Owners of small and medium pools want the floor cleaned without a hose, a mains lead or an hour behind a vacuum pole. They need a cordless pool cleaning robot that is dropped in, crosses the floor, turns back at a wall by itself and gathers leaves and sand. The owner must be able to shift its path by hand, so that it doesn't clean one strip for ever, and to empty it without tools.

It works in chlorinated water with sand about, then dries in full sun. It will be set down hard on tiles. It is fetched from the bottom with the owner's pole, which ends in a hook of 5 mm wire, then lifted out by hand while still full of water. Children play nearby. It charges from the charger that we already supply.

| Target | Value |
|---|---|
| Yearly volume | 40,000 |
| Size, to fit the carton | 470 x 320 x 260 mm at most |
| Mass, dry | 4.8 kg at most |
| Pool floor | up to 2 m deep, slopes up to 15° |
| Run time on a charge | 1.8 h |
| Rated power, at the nominal 11.1 V | 40 W at most |
| Water filtered | 8 m³/h at least |
| Debris | grains of 0.2 mm and up kept; room for 1.5 litres |
| Lifting force by hand | 100 N |
| Sealing of electrical parts | IP68 at 2 m |
| Moving blades | out of reach of fingers, a child's included |
| Charger | 12.6 V, 2 A, plug 5.5 x 2.1 mm |
| Works cost, without charger | €55 at most |

The designer's answer:

**What has to push it**

I start with the slope. I budget 4.41 kg of robot displacing about 3.57 litres, so it weighs some 8.2 N under water. A 15° slope then asks for 8.2 x sin 15° = 2.1 N, plus drag.

The obvious layout is a suction pump and a geared wheel drive. On slippery wet tile I count on a friction of 0.15 to 0.3. One driven axle carries about 4 N and grips with 1.2 N at best, so it can't climb. Four driven wheels reach 2.4 N on a good day. They also need gears and a sealed drive to both axles, which I don't want to pay for out of €55.

The filter pump already throws water, so I let it do the pushing. At 9.6 m³/h through about 1,300 mm² of clear nozzle the jet leaves at 2.05 m/s, and 2.67 kg/s x 2.05 m/s = 5.5 N. The wheels can then run free. They are 123 mm across, on 8 mm stainless axles turned down to 7.8 mm at the wheels. That leaves the acetal bushes about a quarter of a millimetre of play, which lets sand through.

**Going both ways**

A jet pushes one way only, so I put a nozzle at each end. One motor with a propeller on each end of its shaft looks cheapest. The working propeller takes an estimated 0.075 N m and its seals 0.01. If the idle propeller churned away only half as much, and had its own seals, the total would be 0.13 N m, against the 0.1 N m rating of a stock 775 motor. So each end gets its own motor, and one runs at a time. An accelerometer feels the bump at a wall and the controller changes pumps. Flow opens the two doors in the working nozzle; suction shuts the idle pair.

Each propeller sits directly on its motor's shaft, with no coupling or extra bearings. A magnetic coupling would avoid shaft seals, but adds magnets and a bearing at each end. At 2 m the pressure is only 20 kPa, so two greased 6 x 16 x 7 lip seals per shaft are the cheaper answer. One gland carries the motor, seals and duct. The motor's pilot and the seal seat are bored in one set-up, so the shaft runs true in its lips.

The propeller is 55 mm across with 0.8 mm at the tips. Twenty-eight skewed bars round each duct inlet swirl the water against the blades and leave gaps under 5 mm. At the nozzle, curved louvres stand more than 50 mm in front of the blades. They leave gaps of up to 11 mm, so a moulded grid, welded to the inner end of the nozzle's liner, brings every gap under 5 mm. It leaves about 1,600 mm² clear, more than the nozzle itself.

**Changing lanes**

The louvres and a fixed lens turn the jet by about 17°. The owner turns the nozzle ring against ticks 15° apart, and a soft greased O-ring holds it. At the last tick I estimate 1.4 N of side push at the near axle, against 0.6 to 1.2 N of grip, so it steps sideways. Smaller settings may do little on rough floors.

**Keeping 11 volts dry**

The charger's 12.6 V fixes three lithium cells in series. Six 18650 cells give 11.1 V x 5.8 Ah = 64 Wh, about 61 Wh usable. The shaft takes 0.085 N m x 293 rad/s = 25 W, which I estimate at 34 W from the pack.

The motors lie tail to tail in one sealed case, with the pack above them and the board above that. Everything electrical stays in there, including all leads, which end in keyed plugs at the board. The leads to the lid are looped so that it can be lifted and unplugged. The lid closes with twelve screws on a 3 mm silicone cord in a 2.3 mm groove, a 23% squeeze. The switch is a magnet sliding outside the lid over a Hall latch, so the switch needs no hole in the wall. It cuts the motor driver's supply. Three things do pass the lid: the charging socket, under a screw cap with a silicone disc, a glued-in light pipe for the lamp, and a one-way relief valve.

The valve is there to let gas out, should water reach the cells. It opens at 0.3 bar, because air shut in at 20 °C already reaches 0.17 bar at 70 °C in the sun. Common 18650 cells are rated to only 60 °C, so the pack's heat in full sun has to be measured; above that, the case needs a heat shield under the dome. A humidity sensor on the board watches for leaks. Silica gel keeps the case dry, so above 90% humidity the controller stops the pumps and refuses to charge.

The case is full of air and sits high, so it wants to float uppermost. Two stainless bars low in the tray, 0.12 kg together, should put the centre of mass about 6 mm below the centre of buoyancy. That is thin, but the mass limit leaves room for a little more ballast if it rolls over.

**Dirt, and getting it out**

Water enters through two 18 x 124 mm slots in the tray floor, each under a silicone flap that shuts when the pump stops. A soft brush between them loosens the dirt. The well above is about 258 x 178 x 44 mm, or 1.9 litres after the inlet throats. The filter lies over it with 180 micron mesh. Its twelve openings total about 350 cm², so water passes at only 0.08 m/s. Valves drain the well as the robot leaves the water, behind strainers that hold the dirt back.

The owner swings two side latches open, lifts the shell off and takes the filter out. In a 100 N lift, the shell and what it carries account for about 27 N, so the latches hold 73 N. A springy hook would carry that badly. Each latch therefore has two stiff hooks for the load and a separate thin tongue that only clicks.

The handle's grip is offset from its feet. With 50 N on each leg, moments about the front screw give the rear one 50 x 36.5 / 7.5 = 243 N if the foot helps not at all. Each leg therefore stands on a long foot in a slot of the shell. An eyelet with a 20 mm hole takes the pole's hook.

**Materials and making**

At 40,000 a year, a €12,000 mould costs €0.30 a piece in the first year, so nearly every plastic part is injection moulded, with draft and walls near 3 mm. Shell, tray, handle, latches and wheels are ASA, for sun and chlorine. The case, lid and inner carriers are flame-retardant PC-ABS, because they surround lithium cells. The glands are glass-filled PBT, which takes up little water and keeps its bores. Axles, ballast and screws are 316 stainless. Both ends use the same pump and nozzle parts, and both sides the same latch, which halves those moulds.

**Putting it together**

Seals and motors go into the glands, the glands into the case, then ducts and propellers. Cradle, pack, carrier and board follow from above, then gasket and lid, and the unit is leak-tested. The shell takes its handle, switch and latches, then the unit from below on four screws, then the nozzles. The tray is built up separately and latched on last. For a new battery, the unit comes out by the same four screws once the nozzles and the charging cap are off.

**Check against the brief**

- Size: met, 420 x 285 x 230 mm over wheels and cap.
- Mass: not shown yet. My estimate of 4.41 kg is only 8% under the limit; to be weighed, and walls thinned if it comes out over.
- Slope: to be tested. By calculation, with a clean filter and without the loss in the nozzles' grids, the jet still gives about 4.2 N near the end of a charge, against 2.1 N plus drag.
- Run time: 61 / 34 = 1.8 h, with no margin; to be tested on nozzles with their grids, which may load the propeller more. If it falls short, the pack needs 3.4 Ah cells in place of its 2.9 Ah ones.
- Power: estimated 34 W at 11.1 V, without the load of the nozzles' grids. Whether that fits in the 6 W to spare is to be measured. A fresh pack drives more flow, and power rises with its cube: 34 x (10.6 / 9.6)³ = 46 W, with torque right at the motor's rating before the grids' load. So the controller must also pulse the motor on a fresh pack, to hold it to its rated torque; as yet it limits only the start.
- Flow: estimated 9.6 m³/h, and 8.4 near empty, both without the loss in the nozzles' grids. These could use up the 0.4 m³/h to spare near empty; to be tested with them in place. If they do, the grids need thinner bars, set closer so that the gaps stay under 5 mm.
- Debris: volume met, 1.9 litres. The mesh holds 0.18 mm, but the frame has no gasket, only a skirt lapping the wall, so leakage of fine sand is to be tested.
- Lift of 100 N, and hard setting down: to be tested.
- IP68 at 2 m: to be tested. Lip seals wear, and are the likeliest leak. Water among the lithium cells could bring gas or fire, and the tight case could burst. Hence the relief valve, and the humidity sensor that stops the pumps and blocks charging. Whether the valve passes a burning cell's gas fast enough, and how soon the sensor answers a leak, are to be tested.
- Fingers: gaps are under 5 mm at the inlets and in the nozzles' grids; to be tested with child and adult probes. The louvres alone would leave about 11 mm. The blades are only some 70 mm behind the mouth, and ISO 13857 asks for 80 mm or more at such a gap. The grids cost some flow.
- Charger: met, by a 5.5 x 2.1 mm socket and a three-cell pack.
- Wall turning, lane changing and sinking wheels first: to be tested.
- Pole hook: the eyelet's 20 mm hole leaves 5 mm wire 7.5 mm each side. A 6 mm hole would leave half a millimetre, too little to aim at. Catching it from 2 m above is to be tested; the carton leaves 30 mm of height if the hole must grow.
- Emptying without tools: met by the latches; their feel in a wet hand is to be tested.
- Yearly volume: moulding is chosen for it; the moulds' output is still to be worked out.
- Cost: not costed; parts and labour have to be priced against the €55 before release. Free wheels, 775-size motors without couplings, and shared parts at both ends serve it.

Two smaller points stay open. Once its grease is gone, a nozzle turns more stiffly; if wet fingers then can't move it, the O-ring's seat must be eased. The screw that keeps a nozzle in can also rub its groove if it comes at the long end of its tolerance: at 13 mm it reaches 0.25 mm too deep, so it must be ordered at 12.7 mm at most.

The tests of nozzles, case and eyelet hold up its release: the first two for safety, the eyelet because the robot can't be fetched without it.

design.py (build123d, millimetres) builds the pieces and their assembly, and ends with product, the parts list, where each made piece names the folder of its shop programs. Its other words: bodies: what moves as one, the first standing still; joins: how the copies of a body hold; joints: a tree, each at 0 in the pose drawn; stops: copies that meet at the end of a range; rolls: how it runs on the floor; cables: drawn only; order: each copy with the way it comes from, and how far; show: about six seconds of the product at work; along: threaded on before the wire is fixed; limbs: a latch, tab or flap that bends as part of its piece; yearly: how many are made in a year; spec: the ratings, loads, sizes and flows of such a product; drives: what moves each axis. Part 1 of 3:

FILE: design.py
"""Cordless pool floor cleaner: two pumps, run in turn, throw a jet from either end and roll it on four free wheels."""
import functools
import math
from bisect import bisect

from build123d import *


# ---- Main sizes. X runs from the eyelet end to the handle end.
LENGTH, WIDTH, HEIGHT = 420, 285, 230
SKIN, WALL = 3.4, 3  # wall of shell and tray, and of the other mouldings
SEAM_Z = 64  # shell on tray
SIDE_Y = 104  # side wall at the seam, beside the wheels
CORNER = (10, 24)  # chamfer at the four corners, along and across
AXLE_X, WHEEL_R = 146, 61.5
JET_Z = 113  # pump and nozzle axis
SIGNS = (-1, 1)
QUARTERS = [(sx, sy) for sx in SIGNS for sy in SIGNS]
TAP_SMALL, PILOT_SMALL, CLEAR_SMALL = 2.9, 2.3, 3.2  # thread-forming screws
TAP_LARGE, PILOT_LARGE, CLEAR_LARGE = 3.5, 2.8, 3.8
PIN_DRAFT = 0.6

# ---- Shell. Each row: x, then the creases from the middle out: hood (y, z), cabin edge (y, z), cabin foot (y, z),
# fender edge (y, z), and the side wall's y at the seam.
BODY_ROWS = [
    (0, 71, 185.5, 112.5, 157.5, 115, 146, 124, 128, 127),
    (20, 71, 184, 112.5, 155, 115, 144, 123.5, 127.5, 126.5),
    (35, 70.5, 181, 112, 151, 114.5, 140.5, 122, 126.5, 125),
    (45, 70.5, 178.5, 110, 148.5, 112.5, 138.5, 120.5, 126.5, 123.5),
    (55, 70, 175.5, 104.5, 148.5, 107.5, 138, 118, 127.5, 121),
    (65, 69.5, 172, 96.5, 150.5, 99.5, 139, 112.5, 130.5, 116),
    (75, 69, 168.5, 88.5, 152.5, 92, 141, 105.5, 134.5, 109.5),
    (85, 68.5, 165, 84, 152.5, 87, 142, 101, 136, 105),
    (95, 68, 161, 82.5, 150, 85, 141.5, 100, 135.5, SIDE_Y),
    (110, 67, 155, 81.5, 144, 84.5, 139, 100, 133, SIDE_Y),
    (130, 65, 145, 78.5, 134.5, 83, 134, 100.5, 128, SIDE_Y),
    (150, 62, 132, 74, 123, 81, 126, 101, 120, SIDE_Y),
    (170, 59, 116, 68, 108, 78.5, 116.5, 101.5, 110, SIDE_Y),
    (185, 55, 99, 63, 93.5, 76, 104, 102.3, 98.5, SIDE_Y),
    (194, 52, 84.5, 60, 83, 73, 93, 102.8, 89.5, SIDE_Y),
    (203, 48, 78, 54, 77.8, 64, 78.5, 103.3, 77.5, SIDE_Y),
    (210, 48, 64, 54, 64, 64, 64, SIDE_Y, 63, SIDE_Y),
    (214, 48, 55, 54, 55, 64, 55, 104.5, 54, SIDE_Y),
]
STATIONS = [*range(0, 184, 8), 183, 189, 195, 200, 205, 209.5, 214]
CREASE_BLEND, SKIRT_DROP = 2.2, 34  # the skin runs on so far below the seam before it is cut
DOME_R, DOME_CZ = 138, 79  # the roof is an arc about Y
DOME_FLAT, DOME_SLOPE = 39.5, 0.95  # half width of the roof, and the fall of its bevels
DOME_FOOT = (150, 103, 68, 27)  # z, half length, half width, corner radius
DOME_HEAD = (220, 79, 58, 22)
DOME_BARREL = 4  # the sides draw in by this toward the corners
TUNNEL_R, TUNNEL_X, TUNNEL_LEAN = 43.7, 165.5, 5
COLLAR_X, COLLAR_R, TROUGH_R = 157, 40.7, 42
HOOD_BLEND = 3  # where the dome and the tunnels meet the hood
TICKS, TICK_STEP, TICK_X, TICK_DEEP = 3, 15, (155, 159.5), 0.35  # a nozzle is set by so many ticks each side of the middle one
EYE_X, EYE_Z, EYE_R, EYE_HOLE, EYE_T = -70, 212, 15.5, 20, 7  # wide enough to aim a pole's hook at
WINDOW_EDGE = [(0, 109.5), (20, 109.5), (35, 108.7), (46, 105.5), (58, 97.5), (70, 88), (80, 79.5)]
WINDOW_TIP, WINDOW_TOP = (84, 75.5), [(80, 73.5), (45, 75), (0, 75.5)]
WINDOW_SUNK, WINDOW_T = 1, 1.6
WINDOW_PEGS, PEG_D = [(-52, 84), (0, 85), (52, 84)], 3
HANG_AT, HANG_D = (38, 66), 8  # bosses that the pump unit hangs from
PARTITION_X, PARTITION_Y, PARTITION_T = 66, 94, 2  # closes the shell behind each latch
PRESSER_X, PRESSER_Y = 123, 50  # ribs that hold the filter's corners down

# ---- Handle
HANDLE_Y, HANDLE_X, HANDLE_Z, HANDLE_RISE = 41, 114, 204.5, 26  # middle of a leg, of the grip; slope of the loop
HANDLE_START, HANDLE_BEND, HANDLE_W, HANDLE_H = 56, 17, 22, 18
# Height of its top over its middle plane, at the inner and the outer edge: along a leg by x, then round the bend by degrees.
HANDLE_LEG = [(HANDLE_START, 10.5, 10.5), (65, 10.5, 10.5), (74, 10.5, 10.5), (82, 9.5, 9.5), (90, 8.5, 8)]
HANDLE_TURN = [(0, 9, 8), (22.5, 11, 8), (45, 13.5, 8.3), (67.5, 15, 8.5), (90, 15.5, 8.5)]
HANDLE_SCREWS, HANDLE_FOOT, HANDLE_SEAT_Z, HANDLE_SCREW_Z = (77.5, 85), 7.2, 177.5, 175  # two screws take a leg's moment

# ---- Latch
LATCH_HALF, LATCH_TOP_HALF, LATCH_TOP = 55.3, 46, 123
LATCH_Y, LATCH_CURVE, LATCH_BEVEL, LATCH_WALL, LATCH_ROUND = 134, 240, 125, 2.5, 1.5
TAB_HALF, TAB_Z, TAB_BACK = 34, 30, 126.5
SLIT_X, SLIT_TOP, SLIT_W = 23.5, 54.5, 1.2
POCKET_HALF, POCKET_Z, POCKET_FLOOR = 35, (78, 104.5), 113
PIVOT_Y, PIVOT_Z, PIN_D, PIN_LENGTH = 110, 110.5, 4, 113
PIVOT_SCREW = (55.2, 105)
TONGUE_T, LATCH_SWING, TONGUE_BEND = 1.6, 17, 5
# The tray hangs on a stiff hook each side of the tongue. Their faces slope a little less than their arc about the pivot, so that
# its weight draws them shut. The tongue is only a detent: it springs down 0.6 mm to pass the tray's skirt.
HOOK_X, HOOK_Y, HOOK_T, HOOK_SLOPE = (24.5, 33), 121.5, 3, 10  # a hook's sides, crest and thickness
DETENT_Y, DETENT_T, HOOK_LEAD = 123.2, 2.5, (2.5, 1.4)  # the tongue's crest and thickness; run and fall of the lead-ins

# ---- Tray
FLOOR_Z = 10
SKIRT_Z, ARCH_HALF, BAY_Y = 44, (58.5, 55), (113.5, 104)  # the arch under each latch, and the wall behind it
NOSE = [(209, 42, 30), (176, FLOOR_Z, 30)]  # the ends seen from the side: x, z, radius
PANEL_TOP, PANEL_LEAN, PANEL_HALF = (205.5, 44), 44, 80  # the sunk panel in each end
EAR_R, EAR_Y, AXLE_BOSS_Y = 10.5, 99.3, 106.2
BULKHEAD_X, BULKHEAD_Y, FILTER_Z = 130, 90, 57.5  # the walls round the dirt, which the filter lies on
INLET_X, INLET_W, INLET_HALF, INLET_Z = 72, 18, 62, 30
BAR_X, BAR_SCREWS = 89.5, (-48, 0, 48)  # clamps an inlet flap
BRUSH_HALF, BRUSH_Z, BRUSH_SCREWS = 5.7, 15, (-60, 0, 60)
BALLAST_X, BALLAST_Z, BALLAST_SCREW, BALLAST = 166, 25, 55, (20, 130, 3)  # trims the weight under water
DRAIN_X, WELL_DRAIN, DRAIN_R = 146, (110.5, 24), 12.5  # one valve under each end space and four under the dirt
DRAINS = [*[(s * DRAIN_X, 0) for s in SIGNS], *[(sx * WELL_DRAIN[0], sy * WELL_DRAIN[1]) for sx, sy in QUARTERS]]
STRAINER = (30, 21, 2.5, 11)  # G1 filter washer, which keeps the dirt out of a drain: outside, bore, thickness, height
TAB_X = 168  # lugs that guide the shell on

# ---- Wheels; z runs outward from the inner edge
WHEEL_W, TREAD_BAND, TREAD_CROWN, TREAD_DEEP, TREAD_COUNT = 35, 5, 1.5, 1, 12
WHEEL_Y = WIDTH / 2 - WHEEL_W
COVER_R, COVER_Z, COVER_T, SPOKES = 53.3, 31.5, 2.8, 5
SPOKE_WINDOW = [(15, 0, 3.5), (29, -12, 40), (45, -19, 6), (50.5, 0, 40), (45.5, 18, 6), (29, 12, 40)]
SPOKE_BEVEL = [(9.5, 0, 3), (26.5, -16.2, 40), (44, -24, 6), (53.5, 0, 42), (41, 28.5, 6), (25.5, 16.5, 40)]
NUT_R, NUT_D, BADGE_D = 12.5, 6.5, 13
HUB_LENGTH, CUP_Z = 25, 12
SNAP_W, SNAP_T, SNAP_L, SNAP_BARB = 6, 1.5, 10, 0.7  # a springy leg behind each of the cover's spokes
SNAP_ROOM = 0.2  # between a barb and its ledge, with the cover pressed home
AXLE_D, CLIP_GROOVE, CLIP_T = 8, 6, 0.7  # DIN 6799 size 6
JOURNAL_D = 7.8  # leaves a quarter of a millimetre for sand to pass
BUSH = (8, 10, 10, 15, 1)  # bore, outside, length, flange, flange thickness

# ---- Nozzles; z runs along the jet from the robot's middle, y is up
MOUTH_X, MOUTH_SLANT = 191, 8
RING_R, RING_TIP_R, RING_BORE = 38.8, 37.9, 35.3
FLUTES, FLUTE_R, FLUTE_DEEP = 22, 5.5, 1.1
MOUTH_R, MOUTH_DROP, MOUTH_HALF, LIP = 32, 2, 26.5, 1.6
GUIDE_R, GUIDE_Y = 22.4, 31  # the fixed lens beside the doors
# Louvres behind the doors turn the jet 17 degrees toward the lens. With the ring's pointer at the last tick the
# jet lifts the near axle and pushes it sideways, and the robot changes lane.
LOUVRES, LOUVRE_R, LOUVRE_T = (0.5, -7, -14.5), 24, 1.3  # y of their front edges, and the radius that they are curved to
LOUVRE_LEAN = (2, 35)  # where the water meets a louvre and where it leaves it
LENS_T, LENS_ROUND = 3.5, 3  # the lens's inner edge is rounded, so that the jet fills the mouth
DOOR_T, DOOR_SWING = 2.4, 75
SEAT_DEPTH = LIP + DOOR_T + 0.4
DOOR_DEPTH = SEAT_DEPTH - DOOR_T / 2 - 0.05
DOOR_X = MOUTH_HALF - (DOOR_T / 2 - (DOOR_DEPTH - LIP) * math.cos(math.radians(DOOR_SWING))) / math.sin(math.radians(DOOR_SWING))
DOOR_STUD, STUD_TAB = (15.5, 19.5), 23.4  # a tab of the ring's lip shuts each stud in, from that x outward
LINER_X, LINER_R = 138, 28.5
GRID_PITCH, GRID_T, GRID_CROSS = 5.9, 1.2, 8.7  # bars at the liner's inner end: gaps under 5 mm keep fingers from the blades
KEEPER_X, KEEPER_GROOVE = 145, (27.1, 3.2)  # a screw in the duct runs in a groove of the liner: radius, width

# ---- Fittings on the dome
CAP_X, CAP_Z, CAP_D, CAP_RIM_D, CAP_RIM_T, CAP_LOBE = -16, 213, 26, 35, 4.5, 27
PORT_THREAD, PORT_PITCH, PORT_TOP, PORT_FLATS = 20, 1.5, 219.5, 27  # M20 x 1.5 charging socket with a hexagon flange
CAP_TAPPED = 11  # the tap's lead of three pitches lies beyond the socket's thread
LAMP_AT, LAMP_D = (0, -20.5), 4.4
SWITCH_TILT, SWITCH_TRAVEL, SWITCH_FLOOR = 15, 7, -6
BEZEL_X, BEZEL_L, BEZEL_W = 35, 57, 28
MAGNET, MAGNET_Z, POTTING = (6, 8), -19, 0.8  # an N42 rod that lies along the travel, north to the rear, under epoxy
SLIDER_L, SLIDER_W, SLIDER_H, SLIDER_SET, STEM_X = 40, 20, 4.5, 2.5, 11.5

# ---- Sealed pump unit
SPLIT_Z, CASE_Z, SHOULDER_Z, LID_TOP = 150, 86, 121, 189
CASE_X, CASE_Y, SUMP_Y, CASE_CORNER = 64, 49, 28, 9
FLANGE_X, FLANGE_Y, FLANGE_T, LID_FLANGE_T = 76, 61, 4.4, 3.5
SIDE_SCREWS, END_SCREW, SCREW_OUT, LUG_Z = (18, 54), 17, 7.5, 137.5  # the lid's twelve screws stand so far outside the wall
GASKET_X, GASKET_Y, GASKET_CORNER, GASKET_CORD, GROOVE = 64.9, 49.9, 10, 3, (3.8, 2.3)
DECK_Z, DECK_T, DECK_SCREW = 136, 2.5, (44, 40)
PACK = (111, 68, 19.5)  # six 18650 cells side by side
CARRIER_Z, FOAM_T = 160.5, 3.5
BOARD_Z, BOARD, BOARD_SCREW = 168, (84, 70, 1.6), (37, 30)
TURRET_TOP = 205
RELIEF_AT, RELIEF_FLATS, RELIEF_LENGTH = (-40, -26), 24, 7  # a valve with the charging socket's thread lets gas out of the case
# A Hall latch under the lid sees one pole of the magnet at off and the other at on: +8 and -8 mT, and 4 mT or more if it lies
# 1.5 mm out of place. It changes over at 2 mT, past the middle of the travel.
HALL_X, HALL, HALL_NOSE = 28.5, (15, 5, 5), 3  # its element, its case, and the element's place behind the case's nose
# sockets on the board: middle, then length, width and height with the plug in
BATTERY_PLUG, MOTOR_PLUGS, POWER_PLUG = (36.5, 12), [(-36.5, -5), (-36.5, -17)], (18, 12, 8.5)
VH_X, VH_PITCH, VH_HOLE = 29, 3.96, 1.7  # pins of the JST VH headers
CHARGE_PLUG, SWITCH_PLUG, SIGNAL_PLUG, XH_PITCH = (-36, 14), (36, -16), (5.8, 7.4, 9.8), 2.5

# ---- Drive. Each propeller sits on its own motor's shaft, and one gland carries that motor, its seals and its duct.
MOTOR_X, MOTOR_D, MOTOR_LENGTH, MOTOR_BOSS, MOTOR_SCREWS = 78, 42, 66, (17.5, 4.5), 29  # its face; 775 frame
MOTOR_TAG, SADDLE_X = (15, 6), 24  # radius and length of its tags; the saddles that catch its tail in a fall
SHAFT_D, SHAFT_NECK, SHAFT_FLAT, SHAFT_END = 6, 4, 0.5, 128
SEAL, SEAL_X = (6, 16, 7), 83  # DIN 3760 A; two in a row, packed with waterproof grease between their lips
TUBE_R, TUBE_X, TUBE_END, GLAND_R, GLAND_END = 25.2, CASE_X - 2, 84, 21.3, 99.5
GLAND_RING, RING_SEAT = (42, 2), (1.6, 2.8)  # O-ring, and the depth and width of its seat
# One pump runs at a time: its doors blow open and the other's are sucked shut. At 2800 rpm the propeller takes 0.075 N m and the
# seals 0.01, of the motor's 0.1: 25 W at the shaft and 34 W from the pack, whose 61 usable Wh last 1.8 h.
# The jet is 9.6 m3/h and pushes with 5.5 N; under water the robot weighs 8 N.
# All this is without the loss in the nozzles' grids.
PROP_X, PROP_D, PROP_HUB, BLADES, BLADE_ARC, BLADE_Z = 106, 55, (12, 15), 3, 90, 5
PROP_PITCH, BLADE_T, BLADE_EDGE = (21, 47), 2, 1  # cambered blades: the pitch at the leading and at the trailing edge
DRUM_D, DRUM_T = 22, 2  # a hollow drum round the hub, in line with the gland's nose, keeps the water from running back there
PROP_WASHER = (4.3, 9, 0.8)  # ISO 7089 M4, one each side of the hub
PROP_WAIST = 8  # where the two core pins of its bore meet
DUCT_X, DUCT_END, DUCT_R, DUCT_BORE = 107, 156, 31.7, 28.3
DUCT_THROAT, DUCT_LIP = DUCT_X + 4, 3  # where the rounded inlet ends, and its radius
DUCT_FOOT_X, DUCT_FOOT_T, GUARD_BARS, GUARD_T = TUBE_END + WALL, 2.5, 28, 1.8  # gaps under 5 mm keep a child's finger out
GUARD_SKEW = 25  # the bars are guide vanes: they swirl the water against the propeller, and it leaves the blades straight
DUCT_SCREW_R, DUCT_ANGLES = 37, [half + s * 3 * 360 / GUARD_BARS for half in (0, 180) for s in SIGNS]
NOZZLE_RING = (57, 2)  # a soft O-ring, fitted with silicone grease: it keeps a nozzle's setting, and lets the fingertips turn it


# ======================================================================== shapes that many pieces use
def tan(degrees):
    return math.tan(math.radians(degrees))


def polar(r, degrees):
    return r * math.cos(math.radians(degrees)), r * math.sin(math.radians(degrees))


def turned(profile, at=Plane.XY, arc=360):
    """A profile of (radius, height) or (radius, height, corner radius), revolved about the normal of a plane."""
    with BuildPart() as body:
        with BuildSketch(Plane.XZ) as section:
            Polygon(*[p[:2] for p in profile], align=None)
            for p in profile:
                if len(p) == 3:
                    fillet(section.vertices().sort_by_distance((p[0], p[1], 0))[0], p[2])
        revolve(axis=Axis.Z, revolution_arc=arc)
    return body.part.moved(Location(at))


def post(x, y, z0, z1, d, draft=1.0):
    """A boss or a cored hole: d across at z1, growing toward its root at z0."""
    return turned([(0, z0), (d / 2 + abs(z1 - z0) * tan(draft), z0), (d / 2, z1), (0, z1)], Plane((x, y, 0)))


def pilot(x, y, z0, z1, d):
    """A cored hole for a thread-forming screw, with its mouth at z0."""
    return post(x, y, z0, z1, d + 0.1 - 2 * abs(z1 - z0) * tan(PIN_DRAFT), PIN_DRAFT)


def outline(points, radius=0.0):
    """A polygon with rounded corners; a third number at a point is that corner's own radius."""
    if sum(a[0] * b[1] - a[1] * b[0] for a, b in zip(points, [*points[1:], points[0]])) < 0:
        points = points[::-1]
    with BuildSketch() as sketch:
        Polygon(*[p[:2] for p in points], align=None)
        for p in points:
            if r := (p[2] if len(p) == 3 else radius):
                fillet(sketch.vertices().sort_by_distance((p[0], p[1], 0))[0], r)
    return sketch.face()


def grown(points, by):
    """The corners and radii of a convex, counter-clockwise outline, set out by a distance."""
    corners = []
    for a, p, b in zip([points[-1], *points], points, [*points[1:], points[0]]):
        m, n = (Vector(v[1] - u[1], u[0] - v[0]).normalized() for u, v in ((a, p), (p, b)))
        out = (m + n) * (by / (1 + m.dot(n)))
        corners.append((p[0] + out.X, p[1] + out.Y, p[2] + by))
    return corners


def raised(face, z0, z1, draft=1.0, at=Plane.XY):
    """An outline at z0, extruded to z1 and drawing in by the draft."""
    with BuildPart() as body:
        extrude(face, amount=abs(z1 - z0), dir=(0, 0, 1), taper=draft)
        if z1 < z0:
            mirror(about=Plane.XY, mode=Mode.REPLACE)
    return body.part.moved(Location(at.offset(z0)))


def block(x0, x1, y0, y1, z0, z1, radius=0.0, draft=1.0):
    """A rib, pad or pocket with its root at z0."""
    return raised(outline([(x0, y0), (x1, y0), (x1, y1), (x0, y1)], radius), z0, z1, draft)


def box(x0, x1, y0, y1, z0, z1):
    return Solid.make_box(abs(x1 - x0), abs(y1 - y0), abs(z1 - z0), Plane((min(x0, x1), min(y0, y1), min(z0, z1))))


def ends(shape):
    """A feature and its twin, turned half round the upright axis."""
    return [shape, shape.rotate(Axis.Z, 180)]


def around(shape, count, start=0):
    return [shape.rotate(Axis.Z, start + 360 * k / count) for k in range(count)]


def both_sides(points):
    """Half an outline, from the bottom to the top of its right side, and its mirror image."""
    return [*points, *[(-p[0], *p[1:]) for p in reversed(points) if p[0]]]


ALONG_X = Plane((0, 0, JET_Z), x_dir=(0, 1, 0), z_dir=(1, 0, 0))  # the jet's axis; its y is up
SEAM_DOWN = Plane((0, 0, JET_Z), x_dir=(0, 0, -1), z_dir=(1, 0, 0))
ALONG_Y = Plane((0, 0, 0), x_dir=(-1, 0, 0), z_dir=(0, 1, 0))  # its y is up


# ======================================================================== the skin
def body_row(x):
    """The creases at any x, on curves that pass through the rows and never overshoot them."""
    k = min(bisect([r[0] for r in BODY_ROWS], abs(x)), len(BODY_ROWS) - 1) - 1

    def rate(i, c):
        return (BODY_ROWS[i + 1][c] - BODY_ROWS[i][c]) / (BODY_ROWS[i + 1][0] - BODY_ROWS[i][0])

    def slope(i, c):
        if i in (0, len(BODY_ROWS) - 1):
            return rate(i - 1, c) if i else 0
        p, q = rate(i - 1, c), rate(i, c)
        return 2 * p * q / (p + q) if p * q > 0 else 0

    a, b = BODY_ROWS[k], BODY_ROWS[k + 1]
    h = b[0] - a[0]
    t = (abs(x) - a[0]) / h
    v = [(1 + 2 * t) * (1 - t) ** 2 * a[c] + t * (1 - t) ** 2 * h * slope(k, c) + t * t * (3 - 2 * t) * b[c] + t * t * (t - 1) * h * slope(k + 1, c)
         for c in range(1, 10)]
    return [Vector(x, 0, v[1]), *[Vector(x, v[i], v[i + 1]) for i in (0, 2, 4, 6)], Vector(x, v[8] + SKIRT_DROP * tan(3), SEAM_Z - SKIRT_DROP)]


def creases(x, depth):
    """The creases at x, set in by a wall of that depth."""
    here, before, after = body_row(x), body_row(x - 2), body_row(x + 2)
    facets = []
    for k in range(5):
        across = (here[k + 1] - here[k]).normalized()
        inward = Vector(0, across.Z, -across.Y)
        climb = (after[k] + after[k + 1] - before[k] - before[k + 1]).dot(inward) / 8
        facets.append((inward, depth * math.hypot(1, climb)))
    moved = [here[0] + facets[0][0] * facets[0][1]]
    for point, (m, a), (n, b) in zip(here[1:], facets, facets[1:]):
        mean, spread = m + n, m - n
        moved.append(point + mean * ((a + b) / mean.dot(mean)) + spread * ((a - b) / (spread.dot(spread) + 0.3)))
    return [*moved, here[5] + Vector(0, -facets[4][1], 0)]


def body_section(x, depth):
    half = creases(x, depth)[1:]
    points = [*[Vector(p.X, -p.Y, p.Z) for p in reversed(half)], *half]
    edges, start = [], points[0]
    for a, corner, b in zip(points, points[1:], points[2:]):
        into, out = (corner + (p - corner).normalized() * min(CREASE_BLEND, 0.35 * (p - corner).length) for p in (a, b))
        edges += [Edge.make_line(start, into), Edge.make_bezier(into, corner, out)]
        start = out
    return Wire([*edges, Edge.make_line(start, points[-1]), Edge.make_line(points[-1], points[0])])


def corner_plan(depth):
    """The plan that chamfers the four corners."""
    run = CORNER[0] / CORNER[1]
    x = LENGTH / 2 - depth * math.hypot(1, run)
    y = SIDE_Y - CORNER[1]
    half = [(x + 30 * run, y - 30), (x - 70 * run, y + 70)]
    return outline(both_sides([*[(a, -b) for a, b in reversed(half)], *half]))


@functools.cache
def lower_body(depth):
    """Hood, cabin and fenders."""
    with BuildPart() as body:
        add(Solid.make_loft([body_section(x, depth) for x in sorted({s * x for x in STATIONS for s in SIGNS})]))
        add(raised(corner_plan(depth - 6 * tan(2)), SEAM_Z - 6, 200, 2), mode=Mode.INTERSECT)
    return body.part


def dome_plan(z, x, y, r, depth):
    x, y, r = x - depth, y - depth, r - depth
    with BuildSketch(Plane.XY.offset(z)) as plan:
        with BuildLine():
            ThreePointArc((-x, y - DOME_BARREL * 1.8), (0, y), (x, y - DOME_BARREL * 1.8))
            Line((x, y - DOME_BARREL * 1.8), (x, DOME_BARREL * 1.8 - y))
            mirror(about=Plane.XZ, objects=ThreePointArc((-x, y - DOME_BARREL * 1.8), (0, y), (x, y - DOME_BARREL * 1.8), mode=Mode.PRIVATE))
            Line((-x, y - DOME_BARREL * 1.8), (-x, DOME_BARREL * 1.8 - y))
        make_face()
        fillet(plan.vertices(), r)
    return plan.sketch.face()


def dome_roof(depth):
    """The roof's arc and its two bevels."""
    r, flat = DOME_R - depth, DOME_FLAT - depth * 0.4
    profile = [(0, -80), (r - (80 - flat) * DOME_SLOPE, -80), (r, -flat, 4), (r, flat, 4), (r - (80 - flat) * DOME_SLOPE, 80), (0, 80)]
    return turned(profile, Plane((0, 0, DOME_CZ), x_dir=(0, 0, -1), z_dir=(0, 1, 0)))


@functools.cache
def dome(depth):
    with BuildPart() as body:
        loft([dome_plan(*DOME_FOOT, depth), dome_plan(*DOME_HEAD, depth)], ruled=True)
        add(dome_roof(depth), mode=Mode.INTERSECT)
        if not depth:
            roof = [f for f in body.faces() if f.geom_type in (GeomType.CYLINDER, GeomType.CONE, GeomType.TORUS)]
            fillet([e for f in roof for e in f.edges() if sum(e.is_same(o) for g in roof for o in g.edges()) == 1], CREASE_BLEND)
    return body.part


TUNNEL_FACE = Plane((TUNNEL_X, 0, JET_Z), z_dir=(1, 0, tan(TUNNEL_LEAN)))


def tunnel(depth):
    """The hood over one nozzle."""
    with BuildPart() as body:
        add(turned([(0, 90), (TUNNEL_R - depth, 90), (TUNNEL_R - depth, 180), (0, 180)], SEAM_DOWN))
        split(bisect_by=TUNNEL_FACE.offset(-depth), keep=Keep.BOTTOM)
    return body.part


def trough(grow=0.0):
    """The round seat of one nozzle, flaring into the trough below it."""
    start = COLLAR_X - 3
    profile = [(0, start), (COLLAR_R + grow, start), (COLLAR_R + 0.3 + grow, TUNNEL_X + 2), (TROUGH_R + grow, LENGTH / 2 - 4),
               (TROUGH_R + 1 + grow, 250), (0, 250)]
    return turned(profile, SEAM_DOWN)


@functools.cache
def skin(depth):
    """The shell's outside, or the room that lies a wall's depth inside it."""
    with BuildPart() as body:
        add(lower_body(depth))
        for part in (*ends(tunnel(depth)), dome(depth)):
            before = body.part
            add(part)
            if not depth:
                fillet(new_edges(before, part, combined=body.part), HOOD_BLEND)
    return body.part


# ======================================================================== shell and its fittings
def window_plan(grow=0.0):
    """A window seen from above."""
    low = [(x, y + grow) for x, y in WINDOW_EDGE[:-1]] + [(WINDOW_EDGE[-1][0] + grow / 2, WINDOW_EDGE[-1][1] + grow)]
    top = [(x, y - grow) for x, y in WINDOW_TOP]
    with BuildSketch() as plan:
        with BuildLine():
            Spline(*[(-x, y) for x, y in reversed(low[1:])], *low)
            Spline(*top, *[(-x, y) for x, y in reversed(top[:-1])])
            for s in SIGNS:
                ThreePointArc((s * low[-1][0], low[-1][1]), (s * (WINDOW_TIP[0] + grow - 1), WINDOW_TIP[1]), (s * top[0][0], top[0][1]))
        make_face()
    face = plan.face()
    return face if face.normal_at().Z > 0 else -face


@functools.cache
def cabin_slab(outer, inner):
    """A layer of the sloping face that the window lies in, between two depths."""
    sections = []
    for x in range(-96, 97, 8):
        corners = []
        for depth, span in ((outer, (-0.3, 1.3)), (inner, (1.3, -0.3))):
            a, b = body_row(x)[1:3]
            slope = (b.Z - a.Z) / (b.Y - a.Y)
            climb = (body_row(x + 2)[1].Z - body_row(x - 2)[1].Z) / 4
            corners += [a + (b - a) * t - Vector(0, 0, depth * math.hypot(1, slope, climb)) for t in span]
        sections.append(Wire.make_polygon(corners))
    return Solid.make_loft(sections)


def cabin_z(x, y):
    a, b = body_row(x)[1:3]
    return a.Z + (b.Z - a.Z) * (y - a.Y) / (b.Y - a.Y)


def latch_outline(grow=0.0, bottom=SEAM_Z + 0.6):
    """The latch's plate without its tab."""
    lean = (LATCH_HALF - LATCH_TOP_HALF) / (LATCH_TOP - SEAM_Z)
    return [(LATCH_HALF + grow + (SEAM_Z - bottom) * lean, bottom), (LATCH_TOP_HALF + grow * 0.85, LATCH_TOP - 1.5 + grow, 13 - abs(grow)),
            (0, LATCH_TOP + 0.5 + grow, 400)]


def latch_notch():
    """The opening in the shell's side; its roof rises inward to let the latch swing."""
    with BuildPart() as notch:
        add(drum(123.3, 290, [(0, PIVOT_Z), (0, LATCH_TOP + 1.4), (5, LATCH_TOP + 5.4), (10, LATCH_TOP + 5.4), (10, PIVOT_Z)]))
        add(raised(outline(both_sides(latch_outline(5, SEAM_Z))), 112.5, 130, 0, ALONG_Y), mode=Mode.INTERSECT)
        add(box(-LATCH_TOP_HALF - 1, LATCH_TOP_HALF + 1, 100, 130, PIVOT_Z + 1, 140), mode=Mode.INTERSECT)
        add(raised(outline(both_sides(latch_outline(1.1, SEAM_Z - 12))), 112, 150, 0, ALONG_Y))
    return notch.part


def bezel_plan(grow=0.0):
    with BuildSketch() as plan:
        with Locations((BEZEL_X, 0)):
            SlotOverall(BEZEL_L + 2 * grow, BEZEL_W + 2 * grow)
    return plan.face()


def roof_drum(height):
    """The dome's roof as a whole drum, raised by a height."""
    return turned([(0, -30), (DOME_R + height, -30), (DOME_R + height, 30), (0, 30)], Plane((0, 0, DOME_CZ), x_dir=(0, 0, -1), z_dir=(0, 1, 0)))


def eyelet():
    """The fin for a retrieving hook, thinner toward its top."""
    with BuildPart() as fin:
        profile = outline(both_sides([(EYE_R + 1.5, -27), (EYE_R, EYE_R, EYE_R - 0.3)]))
        add(raised(profile, -5, 5, 0, ALONG_Y.shift_origin((EYE_X, 0, EYE_Z))))
        add(block(EYE_X - 30, EYE_X + 30, -EYE_T / 2, EYE_T / 2, EYE_Z - 28, EYE_Z + EYE_R + 1, 0, 1.5), mode=Mode.INTERSECT)
    return fin.part


def eyelet_hole(reach=6):
    return turned([(0, -4), (EYE_HOLE / 2 - 0.05, -4), (EYE_HOLE / 2 + reach * tan(1), reach), (0, reach)], ALONG_Y.shift_origin((EYE_X, 0, EYE_Z)))


def ticks():
    """The scale on top of one tunnel: shallow vees, which draw from the cavity."""
    top, (x0, x1) = TUNNEL_R + 0.1, TICK_X
    vee = outline([(0, TUNNEL_R - TICK_DEEP), (1.4 * TICK_DEEP + 0.15, top), (-1.4 * TICK_DEEP - 0.15, top)])
    return [raised(vee, x0 - 3 * (not k), x1, 0).rotate(Axis.Z, k * TICK_STEP).moved(Location(ALONG_X)) for k in range(-TICKS, TICKS + 1)]


def handle_seat(y, z0, z1, width):
    """A slot round both screws of one leg of the handle: so wide at z1, growing toward z0."""
    with BuildSketch() as plan:
        with Locations((sum(HANDLE_SCREWS) / 2, y)):
            SlotCenterToCenter(HANDLE_SCREWS[1] - HANDLE_SCREWS[0], width + 2 * abs(z1 - z0) * tan(PIN_DRAFT))
    return raised(plan.face(), z0, z1, PIN_DRAFT)


def shell_ribs():
    """All that stands inside the shell."""
    x, y = PIVOT_SCREW
    pin_z = PIVOT_Z - PIN_D / 2 - 0.1
    with BuildPart() as side:
        wall = [(-PARTITION_X, 125), (-PARTITION_X, PARTITION_Y, 5), (PARTITION_X, PARTITION_Y, 5), (PARTITION_X, 125)]
        lining = [(px - math.copysign(PARTITION_T, px), py if py > 120 else py + PARTITION_T, *[3] * len(r)) for px, py, *r in reversed(wall)]
        add(raised(outline(wall + lining), SEAM_Z, 180, -0.5))
        for s in SIGNS:
            add(post(s * x, y, 165, pin_z, 7.4, 0.5))
            add(block(s * x - 1.7, s * x + 1.7, PARTITION_Y + 1, y, 165, pin_z, 0, 0.5))
            add([block(s * rib - 1.7, s * rib + 1.7, y, 126, 165, pin_z, 0, 0.5) for rib in (x - 2.7, x + 2.7)])  # the pin's seat and its end stop
            add(block(s * (x - 5), s * (PIN_LENGTH / 2 + 0.3), PIVOT_Y - PIN_D / 2 - 0.15, PIVOT_Y + PIN_D / 2 + 0.15, pin_z - 0.5,
                      PIVOT_Z + PIN_D / 2 + 0.1, 0, 0.7), mode=Mode.SUBTRACT)
            add(post(s * HANG_AT[0], HANG_AT[1], 190, SPLIT_Z, HANG_D, 0.5))
            add(block(s * HANG_AT[0] - 1.3, s * HANG_AT[0] + 1.3, HANG_AT[1], PARTITION_Y + 1, 190, SPLIT_Z + 4, 0, 0.5))
            add(block(s * PRESSER_X - 1.6, s * PRESSER_X + 1.6, PRESSER_Y, SIDE_Y + 2, 155, SEAM_Z, 0, 0.5))
            add(pilot(s * x, y, pin_z - 1, pin_z + 24, PILOT_LARGE), mode=Mode.SUBTRACT)
            add(pilot(s * HANG_AT[0], HANG_AT[1], SPLIT_Z - 1, SPLIT_Z + 24, PILOT_LARGE), mode=Mode.SUBTRACT)
    return [*ends(Compound(side.solids())), *[handle_seat(s * HANDLE_Y, 200, HANDLE_SCREW_Z, 13.4) for s in SIGNS]]


@functools.cache
def shell_room():
    """The room under the shell, clear of its ribs and of the nozzles' troughs."""
    with BuildPart() as lining:
        add(trough(SKIN))
        split(bisect_by=Plane((COLLAR_X, 0, JET_Z), z_dir=(1, 0, tan(1))), keep=Keep.TOP)
    with BuildPart() as room:
        add(skin(SKIN))
        add([*ends(lining.part), *shell_ribs()], mode=Mode.SUBTRACT)
    return room.part


def axle_notch():
    r = EAR_R + 0.3
    return raised(outline(both_sides([(r + 0.4, 50), (r, WHEEL_R + r + 0.2, r - 0.1)])), SIDE_Y - 8, SIDE_Y + 8, 0, ALONG_Y)


def shell_openings():
    """Holes and recesses that are sunk from above."""
    cuts = [post(CAP_X, 0, 225, 208, CAP_D + 0.8), post(*LAMP_AT, 225, 208, LAMP_D + 0.3), raised(bezel_plan(-1.1), 222, 192, 1)]
    for s in SIGNS:
        holes = [post(x, s * HANDLE_Y, HANDLE_SEAT_Z + 1, HANDLE_SCREW_Z, CLEAR_LARGE) for x in HANDLE_SCREWS]
        cuts.append(handle_seat(s * HANDLE_Y, 202, HANDLE_SEAT_Z, HANDLE_FOOT + 0.4).fuse(*holes))
    for x, y in WINDOW_PEGS:
        cuts += ends(post(x, y, cabin_z(x, y) + 3, cabin_z(x, y) - 7, PEG_D + 0.1, 0.6))
    return cuts


def shell_notches():
    """Openings in the rim, for the latches and the axles."""
    return [*ends(latch_notch()), *[n for s in SIGNS for n in ends(axle_notch().moved(Location((s * AXLE_X, 0, 0))))]]


@functools.cache
def shell_outside():
    with BuildPart() as recess:
        add(cabin_slab(-3, WINDOW_SUNK))
        add(raised(window_plan(0.25), 135, 195, 0), mode=Mode.INTERSECT)
    with BuildPart() as outside:
        add([skin(0), eyelet()])
        add([*ends(trough()), *ends(recess.part), eyelet_hole(), *shell_openings(), *[t for tick in ticks() for t in ends(tick)]], mode=Mode.SUBTRACT)
        split(bisect_by=Plane.XY.offset(SEAM_Z), keep=Keep.TOP)
    return outside.part


@functools.cache
def make_shell():
    with BuildPart() as shell:
        add(shell_outside())
        add([shell_room(), *shell_notches()], mode=Mode.SUBTRACT)
    return shell.part


def make_window():
    with BuildPart() as window:
        add(cabin_slab(WINDOW_SUNK - WINDOW_T - 0.03, WINDOW_SUNK - 0.03))
        add(raised(window_plan(), 135, 195, 0), mode=Mode.INTERSECT)
        for x, y in WINDOW_PEGS:
            add(post(x, y, cabin_z(x, y) - 0.5, cabin_z(x, y) - 7, PEG_D - 0.1, 0.6))
    return window.part


HANDLE_SLOPE = Plane((HANDLE_X, 0, HANDLE_Z), x_dir=(1, 0, tan(HANDLE_RISE)), z_dir=(-tan(HANDLE_RISE), 0, 1))


def handle_level(x):
    """Height of the handle's middle plane."""
    return HANDLE_Z + (x - HANDLE_X) * tan(HANDLE_RISE)


def handle_loop(section):
    """section(inner, outer) lofted round the loop, with its x pointing inward, and sheared up to the loop's slope."""
    centre = Vector(HANDLE_X - HANDLE_BEND, HANDLE_BEND - HANDLE_Y)
    rows = [(Vector(x, -HANDLE_Y), 0, tops) for x, *tops in HANDLE_LEG]
    rows += [(centre + Vector(*polar(HANDLE_BEND, angle - 90)), angle, tops) for angle, *tops in HANDLE_TURN]
    rows += [(Vector(HANDLE_X, centre.Y * k / 3), 90, HANDLE_TURN[-1][1:]) for k in (2, 1, 0)]
    rows += [(Vector(at.X, -at.Y), 180 - angle, tops) for at, angle, tops in reversed(rows[:-1])]
    loop = Solid.make_loft([Plane(at, x_dir=polar(1, angle + 90), z_dir=polar(1, angle)) * section(*tops).outer_wire() for at, angle, tops in rows])
    return loop.transform_geometry(Matrix([[1, 0, 0, 0], [0, 1, 0, 0], [tan(HANDLE_RISE), 0, 1, handle_level(0)], [0, 0, 0, 1]]))


@functools.cache
def handle_core(grow=0.0):
    """The hollow under the grip."""
    half, wall = HANDLE_W / 2 - 3.4 + grow, 3.2 - grow
    return handle_loop(lambda inner, outer: outline([(-half - 0.3, -HANDLE_H), (half + 0.3, -HANDLE_H), (half - 0.2, inner - wall - 1, 3.4 + grow),
                                                     (0.2 - half, outer - wall + 0.4 * (inner > outer + 2), 4.2 + grow)]))


@functools.cache
def make_handle():
    w, h, (front, rear) = HANDLE_W / 2, HANDLE_H / 2, HANDLE_SCREWS
    outside = handle_loop(lambda inner, outer: outline([(0.3 - w, -h, 6), (w - 0.3, -h, 6), (w, 0), (w - 0.3, inner, 6), (0.3 - w, outer, 7), (-w, 0)]))
    seats = [handle_seat(s * HANDLE_Y, HANDLE_Z, HANDLE_SEAT_Z, HANDLE_FOOT) for s in SIGNS]
    with BuildPart() as roof:
        add(dome_roof(-0.15))
        add(seats, mode=Mode.SUBTRACT)
    with BuildPart() as feet:
        add(seats)
        split(bisect_by=HANDLE_SLOPE.offset(h - 2.3), keep=Keep.BOTTOM)
    with BuildPart() as webs:  # tie each foot into the leg
        for s in SIGNS:
            add(block(rear - 1.3, rear + 1.3, s * HANDLE_Y - w + 2, s * HANDLE_Y + w - 2, HANDLE_Z, HANDLE_SEAT_Z - 4, 0, PIN_DRAFT))
            add(block(front, rear + 16, s * HANDLE_Y - 1.4, s * HANDLE_Y + 1.4, HANDLE_Z + 6, HANDLE_SEAT_Z - 4, 0, PIN_DRAFT))
        add(handle_core(1), mode=Mode.INTERSECT)
        split(bisect_by=HANDLE_SLOPE.offset(-5), keep=Keep.TOP)
    with BuildPart() as handle:
        add(outside)
        add(handle_core(), mode=Mode.SUBTRACT)
        add(webs.part)
        add(roof.part, mode=Mode.SUBTRACT)
        add(feet.part)
        add([pilot(x, s * HANDLE_Y, HANDLE_SEAT_Z - 1, handle_level(x) + 6, PILOT_LARGE) for x in HANDLE_SCREWS for s in SIGNS], mode=Mode.SUBTRACT)
    return handle.part


def drum(front, radius, profile):
    """A profile of (depth behind the front, z), swept a quarter turn about an upright axis behind the latch."""
    return turned([(radius - p[0], *p[1:]) for p in profile], Plane((0, front - radius, 0), x_dir=(1, 1, 0), z_dir=(0, 0, 1)), 90)


def latch_face(depth):
    """The latch's curved face with its bevelled top, as a solid behind it."""
    with BuildPart() as face:
        add(drum(LATCH_Y - depth, LATCH_CURVE - depth, [(45, 20), (0, 20), (0, 135), (45, 135)]))
        add(drum(LATCH_Y - depth * 1.45, LATCH_BEVEL, [(70, 15), (-25, 15), (-25, LATCH_TOP - 33.5), (24, LATCH_TOP + 12.4), (70, LATCH_TOP + 12.4)]),
            mode=Mode.INTERSECT)
    return face.part


def latch_body(depth):
    """The latch as a solid, or the room behind its walls."""
    (x0, z0), *upper = latch_outline(-depth, SEAM_Z + 0.6 + depth)
    half = [(TAB_HALF - depth, TAB_Z + depth, 5.5 - depth), (TAB_HALF - depth, z0, 5 + depth), (x0, z0, max(1, 2.2 - depth)), *upper]
    with BuildPart() as body:
        add(raised(outline(both_sides(half)), 100, LATCH_Y + 2, 0.6, ALONG_Y))
        add(latch_face(depth), mode=Mode.INTERSECT)
        if not depth:
            fillet([e for e in body.edges() if min(v.Y for v in e.vertices()) > 101], LATCH_ROUND)
    return body.part


def finger_pocket(grow):
    z0, z1 = POCKET_Z[0] - grow, POCKET_Z[1] + grow
    return raised(outline(both_sides([(POCKET_HALF + 1.5 + grow, z0, 12.5 + grow), (POCKET_HALF - 0.5 + grow, z1, 10 + grow)])), LATCH_Y + 1,
                  POCKET_FLOOR - grow, 3, ALONG_Y)


def behind_latch():
    """All that lies behind the latch's rim: it is shallow over the tray and deep at the pivot."""
    rim = [(90, 15), (TAB_BACK, 15), (TAB_BACK, TAB_Z + 7), (TAB_BACK - 0.8, SEAM_Z + 0.1), (116, SEAM_Z + 0.5), (113, 97),
           (PIVOT_Y - 5, PIVOT_Z - 4), (PIVOT_Y - 5, PIVOT_Z + 4), (PIVOT_Y + 3, LATCH_TOP + 1), (PIVOT_Y + 3, 140), (90, 140)]
    return raised(outline(rim), -80, 80, 0, Plane.YZ)

def latch_eyes(reach=LATCH_HALF):
    """The holes for the pin in the two side walls."""
    return [post(0, 0, reach, LATCH_TOP_HALF - 4, PIN_D + 0.15, PIN_DRAFT).moved(Location(Plane((0, PIVOT_Y, PIVOT_Z), z_dir=(s, 0, 0))))
            for s in SIGNS]


def hook_z(y):
    """Height of the skirt's sloping underside, where it bears on a hook."""
    return SKIRT_Z + (y - HOOK_Y) * tan(HOOK_SLOPE)


@functools.cache
def make_latch():
    with BuildPart() as cup:
        add(finger_pocket(LATCH_WALL))
        add(latch_face(LATCH_WALL / 2), mode=Mode.INTERSECT)
    with BuildPart() as tongue:  # thinned from behind, to spring
        add(block(-SLIT_X, SLIT_X, TAB_Z - 3, SLIT_TOP + 3, TAB_BACK - 1, LATCH_Y).moved(Location(ALONG_Y)))
        add(latch_face(TONGUE_T), mode=Mode.INTERSECT)
    with BuildPart() as leg:  # a rib beside the slit makes each leg of the tab a channel, which carries its hook
        tip, crest = HOOK_Y - HOOK_LEAD[0], SKIRT_Z - 0.15
        hook = [(tip, crest - HOOK_T + 0.3), (LATCH_Y, crest - HOOK_T), (LATCH_Y, crest + 1), (TAB_BACK + 1, hook_z(TAB_BACK + 1) - 0.15),
                (HOOK_Y, crest), (tip, crest - HOOK_LEAD[1])]
        add(raised(outline(hook), *HOOK_X, 0, Plane.YZ))
        add(block(-HOOK_X[1], -HOOK_X[0], TAB_Z, SEAM_Z, LATCH_Y, tip - 1, 0, PIN_DRAFT).moved(Location(ALONG_Y)), mode=Mode.INTERSECT)
        add(block(0.1 - HOOK_X[0] - 2.2, 0.1 - HOOK_X[0], TAB_Z + 1.5, POCKET_Z[0] - 1, LATCH_Y, TAB_BACK + 0.2, 0, PIN_DRAFT).moved(Location(ALONG_Y)))
        add(latch_face(LATCH_WALL / 2), mode=Mode.INTERSECT)
    with BuildPart() as latch:
        add(latch_body(0))
        add([latch_body(LATCH_WALL), behind_latch()], mode=Mode.SUBTRACT)
        add(tongue.part, mode=Mode.SUBTRACT)
        add(cup.part)
        add(finger_pocket(0), mode=Mode.SUBTRACT)
        fillet(max((w for f in latch.faces() if f.geom_type == GeomType.CYLINDER for w in f.inner_wires()), key=lambda w: w.center().Y).edges(), 1.8)
        tip, root = DETENT_Y - HOOK_LEAD[0], LATCH_Y - 1.2
        detent = [(tip, SKIRT_Z - DETENT_T + 0.1), (root, SKIRT_Z - DETENT_T - 0.1), (root, SKIRT_Z + 0.08), (DETENT_Y, SKIRT_Z - 0.05),
                  (tip, SKIRT_Z - HOOK_LEAD[1])]
        add([raised(outline(detent), -SLIT_X + 4, SLIT_X - 4, 0, Plane.YZ), leg.part, leg.part.mirror(Plane.YZ)])
        for s in SIGNS:  # round-ended
            add(block(s * SLIT_X - SLIT_W / 2 - 0.1, s * SLIT_X + SLIT_W / 2 + 0.1, TAB_Z - 3, SLIT_TOP, LATCH_Y + 1, TAB_BACK - 1,
                      SLIT_W / 2).moved(Location(ALONG_Y)), mode=Mode.SUBTRACT)
        add(latch_eyes(), mode=Mode.SUBTRACT)
    return latch.part


def make_latch_pin():
    return turned([(0, -PIN_LENGTH / 2), (PIN_D / 2, -PIN_LENGTH / 2), (PIN_D / 2, PIN_LENGTH / 2), (0, PIN_LENGTH / 2)])


def make_port_cap():
    top, rim = HEIGHT - CAP_Z, HEIGHT - CAP_Z - CAP_RIM_T
    with BuildPart() as cap:
        with BuildSketch(Plane.XY.offset(rim)):
            Circle(CAP_RIM_D / 2)
            with PolarLocations(CAP_RIM_D / 2 + 1, 11, 70, 220, endpoint=True):
                Circle(2.1, mode=Mode.SUBTRACT)
            add(outline([(0, 0), polar(CAP_RIM_D / 2 - 0.1, -58), (CAP_LOBE + 5.5, 0, 6.5), polar(CAP_RIM_D / 2 - 0.1, 58)]))
            with Locations((CAP_LOBE - 6.5, 0)):
                Circle(2.3, mode=Mode.SUBTRACT)
        extrude(amount=CAP_RIM_T, taper=1)
        add(post(0, 0, rim + 0.5, 0, CAP_D - 0.4))
        add(turned([(0, top - 1.2), (10, top - 1.2), (14.5, top + 0.2), (0, top + 0.2)]), mode=Mode.SUBTRACT)  # dished top
        bore, tapped, deep = PORT_THREAD / 2 - PORT_PITCH / 2, CAP_TAPPED, top - 3.6
        add(turned([(0, 0), (PORT_THREAD / 2, 0), (PORT_THREAD / 2, tapped), (bore, tapped), (bore - 0.05, deep), (0, deep)]),
            mode=Mode.SUBTRACT)  # the thread is tapped after moulding, not formed by an unscrewing core
    return cap.part


SWITCH = Plane((polar(DOME_R, 90 - SWITCH_TILT)[0], 0, DOME_CZ + polar(DOME_R, 90 - SWITCH_TILT)[1]), x_dir=(1, 0, -tan(SWITCH_TILT)),
               z_dir=(tan(SWITCH_TILT), 0, 1))
STEM_D = 6.4


def make_switch_bezel():
    with BuildPart() as flange:
        add(raised(bezel_plan(), 195, 222, 0))
        add(roof_drum(0.9), mode=Mode.INTERSECT)
        add(roof_drum(0.02), mode=Mode.SUBTRACT)
    with BuildPart() as well:
        add(raised(bezel_plan(-2.8), 222, 190, 1))
        split(bisect_by=SWITCH.offset(SWITCH_FLOOR), keep=Keep.TOP)
    with BuildPart() as bezel:
        add(raised(bezel_plan(-1.2), 222, 190, 1))
        split(bisect_by=SWITCH.offset(SWITCH_FLOOR - 2), keep=Keep.TOP)
        add(roof_drum(0.5), mode=Mode.INTERSECT)
        add(flange.part)
        add(well.part, mode=Mode.SUBTRACT)
        for s in SIGNS:  # slots for the slider's stems
            with BuildSketch(Plane.XY.offset(190)):
                with Locations((SWITCH.from_local_coords((SLIDER_SET + s * STEM_X - SWITCH_TRAVEL / 2, 0, SWITCH_FLOOR - 1)).X, 0)):
                    SlotOverall((SWITCH_TRAVEL + STEM_D) * math.cos(math.radians(SWITCH_TILT)) + 1.05, STEM_D + 0.5)
            extrude(amount=25, mode=Mode.SUBTRACT)
    return bezel.part


def slider_plan(grow=0.0):
    with BuildSketch() as plan:
        SlotOverall(SLIDER_L + 2 * grow, SLIDER_W + 2 * grow)
    return plan.face()


def make_switch_slider():
    foot, tip = SWITCH_FLOOR + 0.05, SWITCH_FLOOR - 2.4

    def crown(height):
        return roof_drum(height).moved(Location((0, 0, -DOME_CZ - DOME_R)))

    with BuildPart() as dish:
        add(raised(slider_plan(-2), -2, 8, 0))
        add(crown(SLIDER_H - 0.8), mode=Mode.SUBTRACT)
    with BuildPart() as slider:
        add(raised(slider_plan(), foot, 8, 2))
        add(crown(SLIDER_H), mode=Mode.INTERSECT)
        add([dish.part, raised(slider_plan(-2), foot, 0.8, 2)], mode=Mode.SUBTRACT)
        add(turned([(5, 2.5), (6, 2.5), (6, SLIDER_H - 0.7), (5, SLIDER_H - 0.5)], Plane((-10, 0, 0))))  # ring for the thumb
        for x in (-2.7, -0.9, 0.9, 2.7):  # ribs across the ring
            half = math.sqrt(4.3 ** 2 - x ** 2)
            add(block(x - 10.4, x - 9.6, -half, half, 2.5, SLIDER_H - 0.6, 0, 3))
        for s in SIGNS:
            add(post(s * STEM_X, 0, 1.5, tip, STEM_D, 0.5))
            add(pilot(s * STEM_X, 0, tip - 1, 0.8, PILOT_SMALL), mode=Mode.SUBTRACT)
    return slider.part


# ======================================================================== tray
def seam_plan(z, inset):
    """The seam's outline, drawn in by an inset."""
    curve = []
    for x in range(0, 113, 8):
        slope = (body_row(x + 1)[5].Y - body_row(x - 1)[5].Y) / 2
        curve.append((x, body_row(x)[5].Y - SKIRT_DROP * tan(3) - inset * math.hypot(1, slope)))
    end, side = LENGTH / 2 - inset, SIDE_Y - inset
    corner = [(end - CORNER[0] + 0.3 * inset, side), (end, side - CORNER[1] + 0.8 * inset)]
    with BuildSketch(Plane.XY.offset(z)) as plan:
        with BuildLine():
            for s in SIGNS:
                Spline(*[(-s * x, s * y) for x, y in reversed(curve[1:])], *[(s * x, s * y) for x, y in curve])
                Polyline(*[(s * x, s * y) for x, y in (curve[-1], *corner)], *[(s * x, -s * y) for x, y in (*corner[::-1], curve[-1])])
        make_face()
    return plan.sketch.face()


@functools.cache
def tray_blank(depth):
    """The seam's outline carried down to the floor with 3 degrees of draft."""
    with BuildPart() as body:
        loft([seam_plan(z, depth + (SEAM_Z - z) * tan(3)) for z in (FLOOR_Z + depth, SEAM_Z + depth)], ruled=True)
    return body.part


def latch_bay(depth):
    """The hollow between the legs under one latch."""
    sections = []
    for z, half, out in ((FLOOR_Z - 2, ARCH_HALF[0] + 1, 0), (SEAM_Z + 8, ARCH_HALF[1] - 2, 1.8)):
        half, middle, side = half + depth, BAY_Y[0] + out - depth, BAY_Y[1] + 2.2 * out - 1.3 * depth
        arc = Edge.make_three_point_arc((-half, side, z), (0, middle, z), (half, side, z))
        sections.append(Wire([arc, *Wire.make_polygon([(half, side, z), (half, 140, z), (-half, 140, z), (-half, side, z)], close=False).edges()]))
    return Solid.make_loft(sections, ruled=True)


@functools.cache
def tub(depth):
    """The tray's outside, or the room that lies a wall's depth inside it."""
    (x0, z0, r0), (x1, z1, r1) = NOSE
    profile = [(x1 - depth * 0.55, z1 + depth - 0.01, r1 - depth), (x0 - depth, z0 + depth * 0.25, r0 - depth),
               (LENGTH / 2 + 1.5 - depth, SEAM_Z + 12)]
    panel = Plane((PANEL_TOP[0], 0, PANEL_TOP[1]), x_dir=(0, 1, 0), z_dir=(1, 0, -tan(PANEL_LEAN))).offset(-depth)
    sunk = raised(outline(both_sides([(PANEL_HALF + depth * 0.4, -70), (PANEL_HALF + depth * 0.4, depth * 0.4, 18)])), 0, 9, -45, panel)
    with BuildPart() as body:
        add(tray_blank(depth))
        add(raised(outline(both_sides(profile)), -140, 140, 0, ALONG_Y), mode=Mode.INTERSECT)
        add([*ends(latch_bay(depth)), *ends(sunk)], mode=Mode.SUBTRACT)
        add(block(-BRUSH_HALF - depth, BRUSH_HALF + depth, -130, 130, FLOOR_Z - 1, BRUSH_Z + depth, 0, 2), mode=Mode.SUBTRACT)
    return body.part


def inlet(grow=0.0, z0=FLOOR_Z - 1, z1=INLET_Z + 1):
    half = INLET_W / 2 + grow
    return block(INLET_X - half, INLET_X + half, -INLET_HALF - grow, INLET_HALF + grow, z0, z1, 4 + grow)


def axle_bore(y0, y1):
    return turned([(0, y0), (AXLE_D / 2 + 0.08, y0), (AXLE_D / 2 + 0.08 + (y1 - y0) * tan(0.5), y1), (0, y1)], ALONG_Y.shift_origin((0, 0, WHEEL_R)))


def tray_holes():
    """Inlets, drains and the brush's screw holes, all sunk from below."""
    cuts = [*ends(inlet()), *[pilot(0, y, BRUSH_Z - 1, BRUSH_Z + 10, PILOT_SMALL) for y in BRUSH_SCREWS]]
    for x, y in DRAINS:
        cuts.append(post(x, y, FLOOR_Z - 1, FLOOR_Z + SKIN + 1, 4))
        cuts += [post(x + dx, y + dy, FLOOR_Z - 1, FLOOR_Z + SKIN + 1, 5.4) for dx, dy in (polar(7.6, 60 * k) for k in range(6))]
    return cuts


@functools.cache
def make_tray():
    floor, grip, brim = FLOOR_Z + SKIN - 0.5, STRAINER[0] / 2 - 0.2, FLOOR_Z + SKIN + STRAINER[2] + 0.5
    socket = [(grip, floor), (grip + 1.9, floor), (grip + 1.8, brim), (grip + 0.5, brim), (grip, brim - 0.6)]  # grips a strainer
    with BuildPart() as skirt:
        add(tray_blank(0))
        add(box(-ARCH_HALF[0], ARCH_HALF[0], 100, 140, 0, SEAM_Z), mode=Mode.INTERSECT)
        add(latch_bay(1), mode=Mode.INTERSECT)
        loft([seam_plan(FLOOR_Z - 2, WALL), seam_plan(SEAM_Z + 1, WALL + 1)], ruled=True, mode=Mode.SUBTRACT)
        arch = [(ARCH_HALF[0] + 0.6, FLOOR_Z - 3), (ARCH_HALF[1] + 0.4, SKIRT_Z, 11)]
        add(raised(outline(both_sides(arch)), 108, 140, 0, ALONG_Y), mode=Mode.SUBTRACT)
        seat = outline([(HOOK_Y - 5, hook_z(HOOK_Y - 5)), (LATCH_Y, hook_z(HOOK_Y - 5)), (LATCH_Y, hook_z(LATCH_Y))])  # for a hook
        add([raised(seat, *sorted((s * (HOOK_X[0] - 1.2), s * (HOOK_X[1] + 1.2))), 0, Plane.YZ) for s in SIGNS], mode=Mode.SUBTRACT)
    with BuildPart() as ribs:  # one end's throat and bosses
        add(inlet(2.6, floor, INLET_Z))
        add(block(BAR_X - 1.2, BAR_X + 1.2, -INLET_HALF, INLET_HALF, floor, INLET_Z))
        add([post(BAR_X, y, floor, INLET_Z, 6.2) for y in BAR_SCREWS])
        add([pilot(BAR_X, y, INLET_Z + 1, floor + 2, PILOT_SMALL) for y in BAR_SCREWS], mode=Mode.SUBTRACT)
        for s in SIGNS:
            add(post(BALLAST_X, s * BALLAST_SCREW, floor, BALLAST_Z, 8))
            add(pilot(BALLAST_X, s * BALLAST_SCREW, BALLAST_Z + 1, floor + 0.5, PILOT_LARGE), mode=Mode.SUBTRACT)
        add(tub(SKIN / 2), mode=Mode.INTERSECT)
    with BuildPart() as well:  # holds the dirt
        x, y = BULKHEAD_X + 1.6, BULKHEAD_Y + 1.6
        add(block(-x, x, -y, y, floor, FILTER_Z, 6, PIN_DRAFT))
        add(block(2.7 - x, x - 2.7, 2.7 - y, y - 2.7, FILTER_Z + 1, floor - 1, 3.3, PIN_DRAFT), mode=Mode.SUBTRACT)
        add(tub(SKIN / 2), mode=Mode.INTERSECT)
    with BuildPart() as ear:
        add(raised(outline(both_sides([(EAR_R + 0.2, SEAM_Z - 4), (EAR_R, WHEEL_R + EAR_R, EAR_R - 0.1)])), EAR_Y + 1.4, SIDE_Y - 0.5, 0, ALONG_Y))
        add(turned([(0, SIDE_Y - 2), (8, SIDE_Y - 2), (7.5, AXLE_BOSS_Y), (0, AXLE_BOSS_Y)], ALONG_Y.shift_origin((0, 0, WHEEL_R))))
    with BuildPart() as lug:
        add(raised(outline([(94, floor), (100, floor), (SIDE_Y - 2, SEAM_Z - 1), (SIDE_Y - SKIN - 0.3, SEAM_Z - 0.2),
                            (SIDE_Y - SKIN - 0.6, SEAM_Z + 4), (SIDE_Y - SKIN - 2.2, SEAM_Z + 8), (96, SEAM_Z + 8)]), -5, 5, 0, Plane.YZ))
        add(block(-1.6, 1.6, 85, 110, floor - 1, SEAM_Z + 9, 0, 0.5), mode=Mode.INTERSECT)
    with BuildPart() as tray:
        add(tub(0))
        add(tub(SKIN), mode=Mode.SUBTRACT)
        add([*ends(skirt.part), *ends(ribs.part), well.part])
        add([post(0, y, BRUSH_Z + 1, BRUSH_Z + 12.5, 6.4) for y in BRUSH_SCREWS])
        add([turned(socket, Plane((sx * WELL_DRAIN[0], sy * WELL_DRAIN[1], 0))) for sx, sy in QUARTERS])
        for s in SIGNS:
            add([*ends(ear.part.moved(Location((s * AXLE_X, 0, 0)))), *ends(lug.part.moved(Location((s * TAB_X, 0, 0))))])
            add(ends(axle_bore(EAR_Y - 3, AXLE_BOSS_Y + 1).moved(Location((s * AXLE_X, 0, 0)))), mode=Mode.SUBTRACT)
        add(tray_holes(), mode=Mode.SUBTRACT)
    return tray.part


# ======================================================================== wheels
def spoke_cup(grow):
    """The pocket behind one of the cover's windows."""
    top, floor = COVER_Z + 0.5 - 2 * (grow > 1), CUP_Z - grow
    with BuildPart() as cup:
        loft([outline(grown(SPOKE_WINDOW, by)).moved(Location((0, 0, z))) for z, by in ((top, grow), (floor, grow - (top - floor) * tan(3)))],
             ruled=True)
    return cup.part
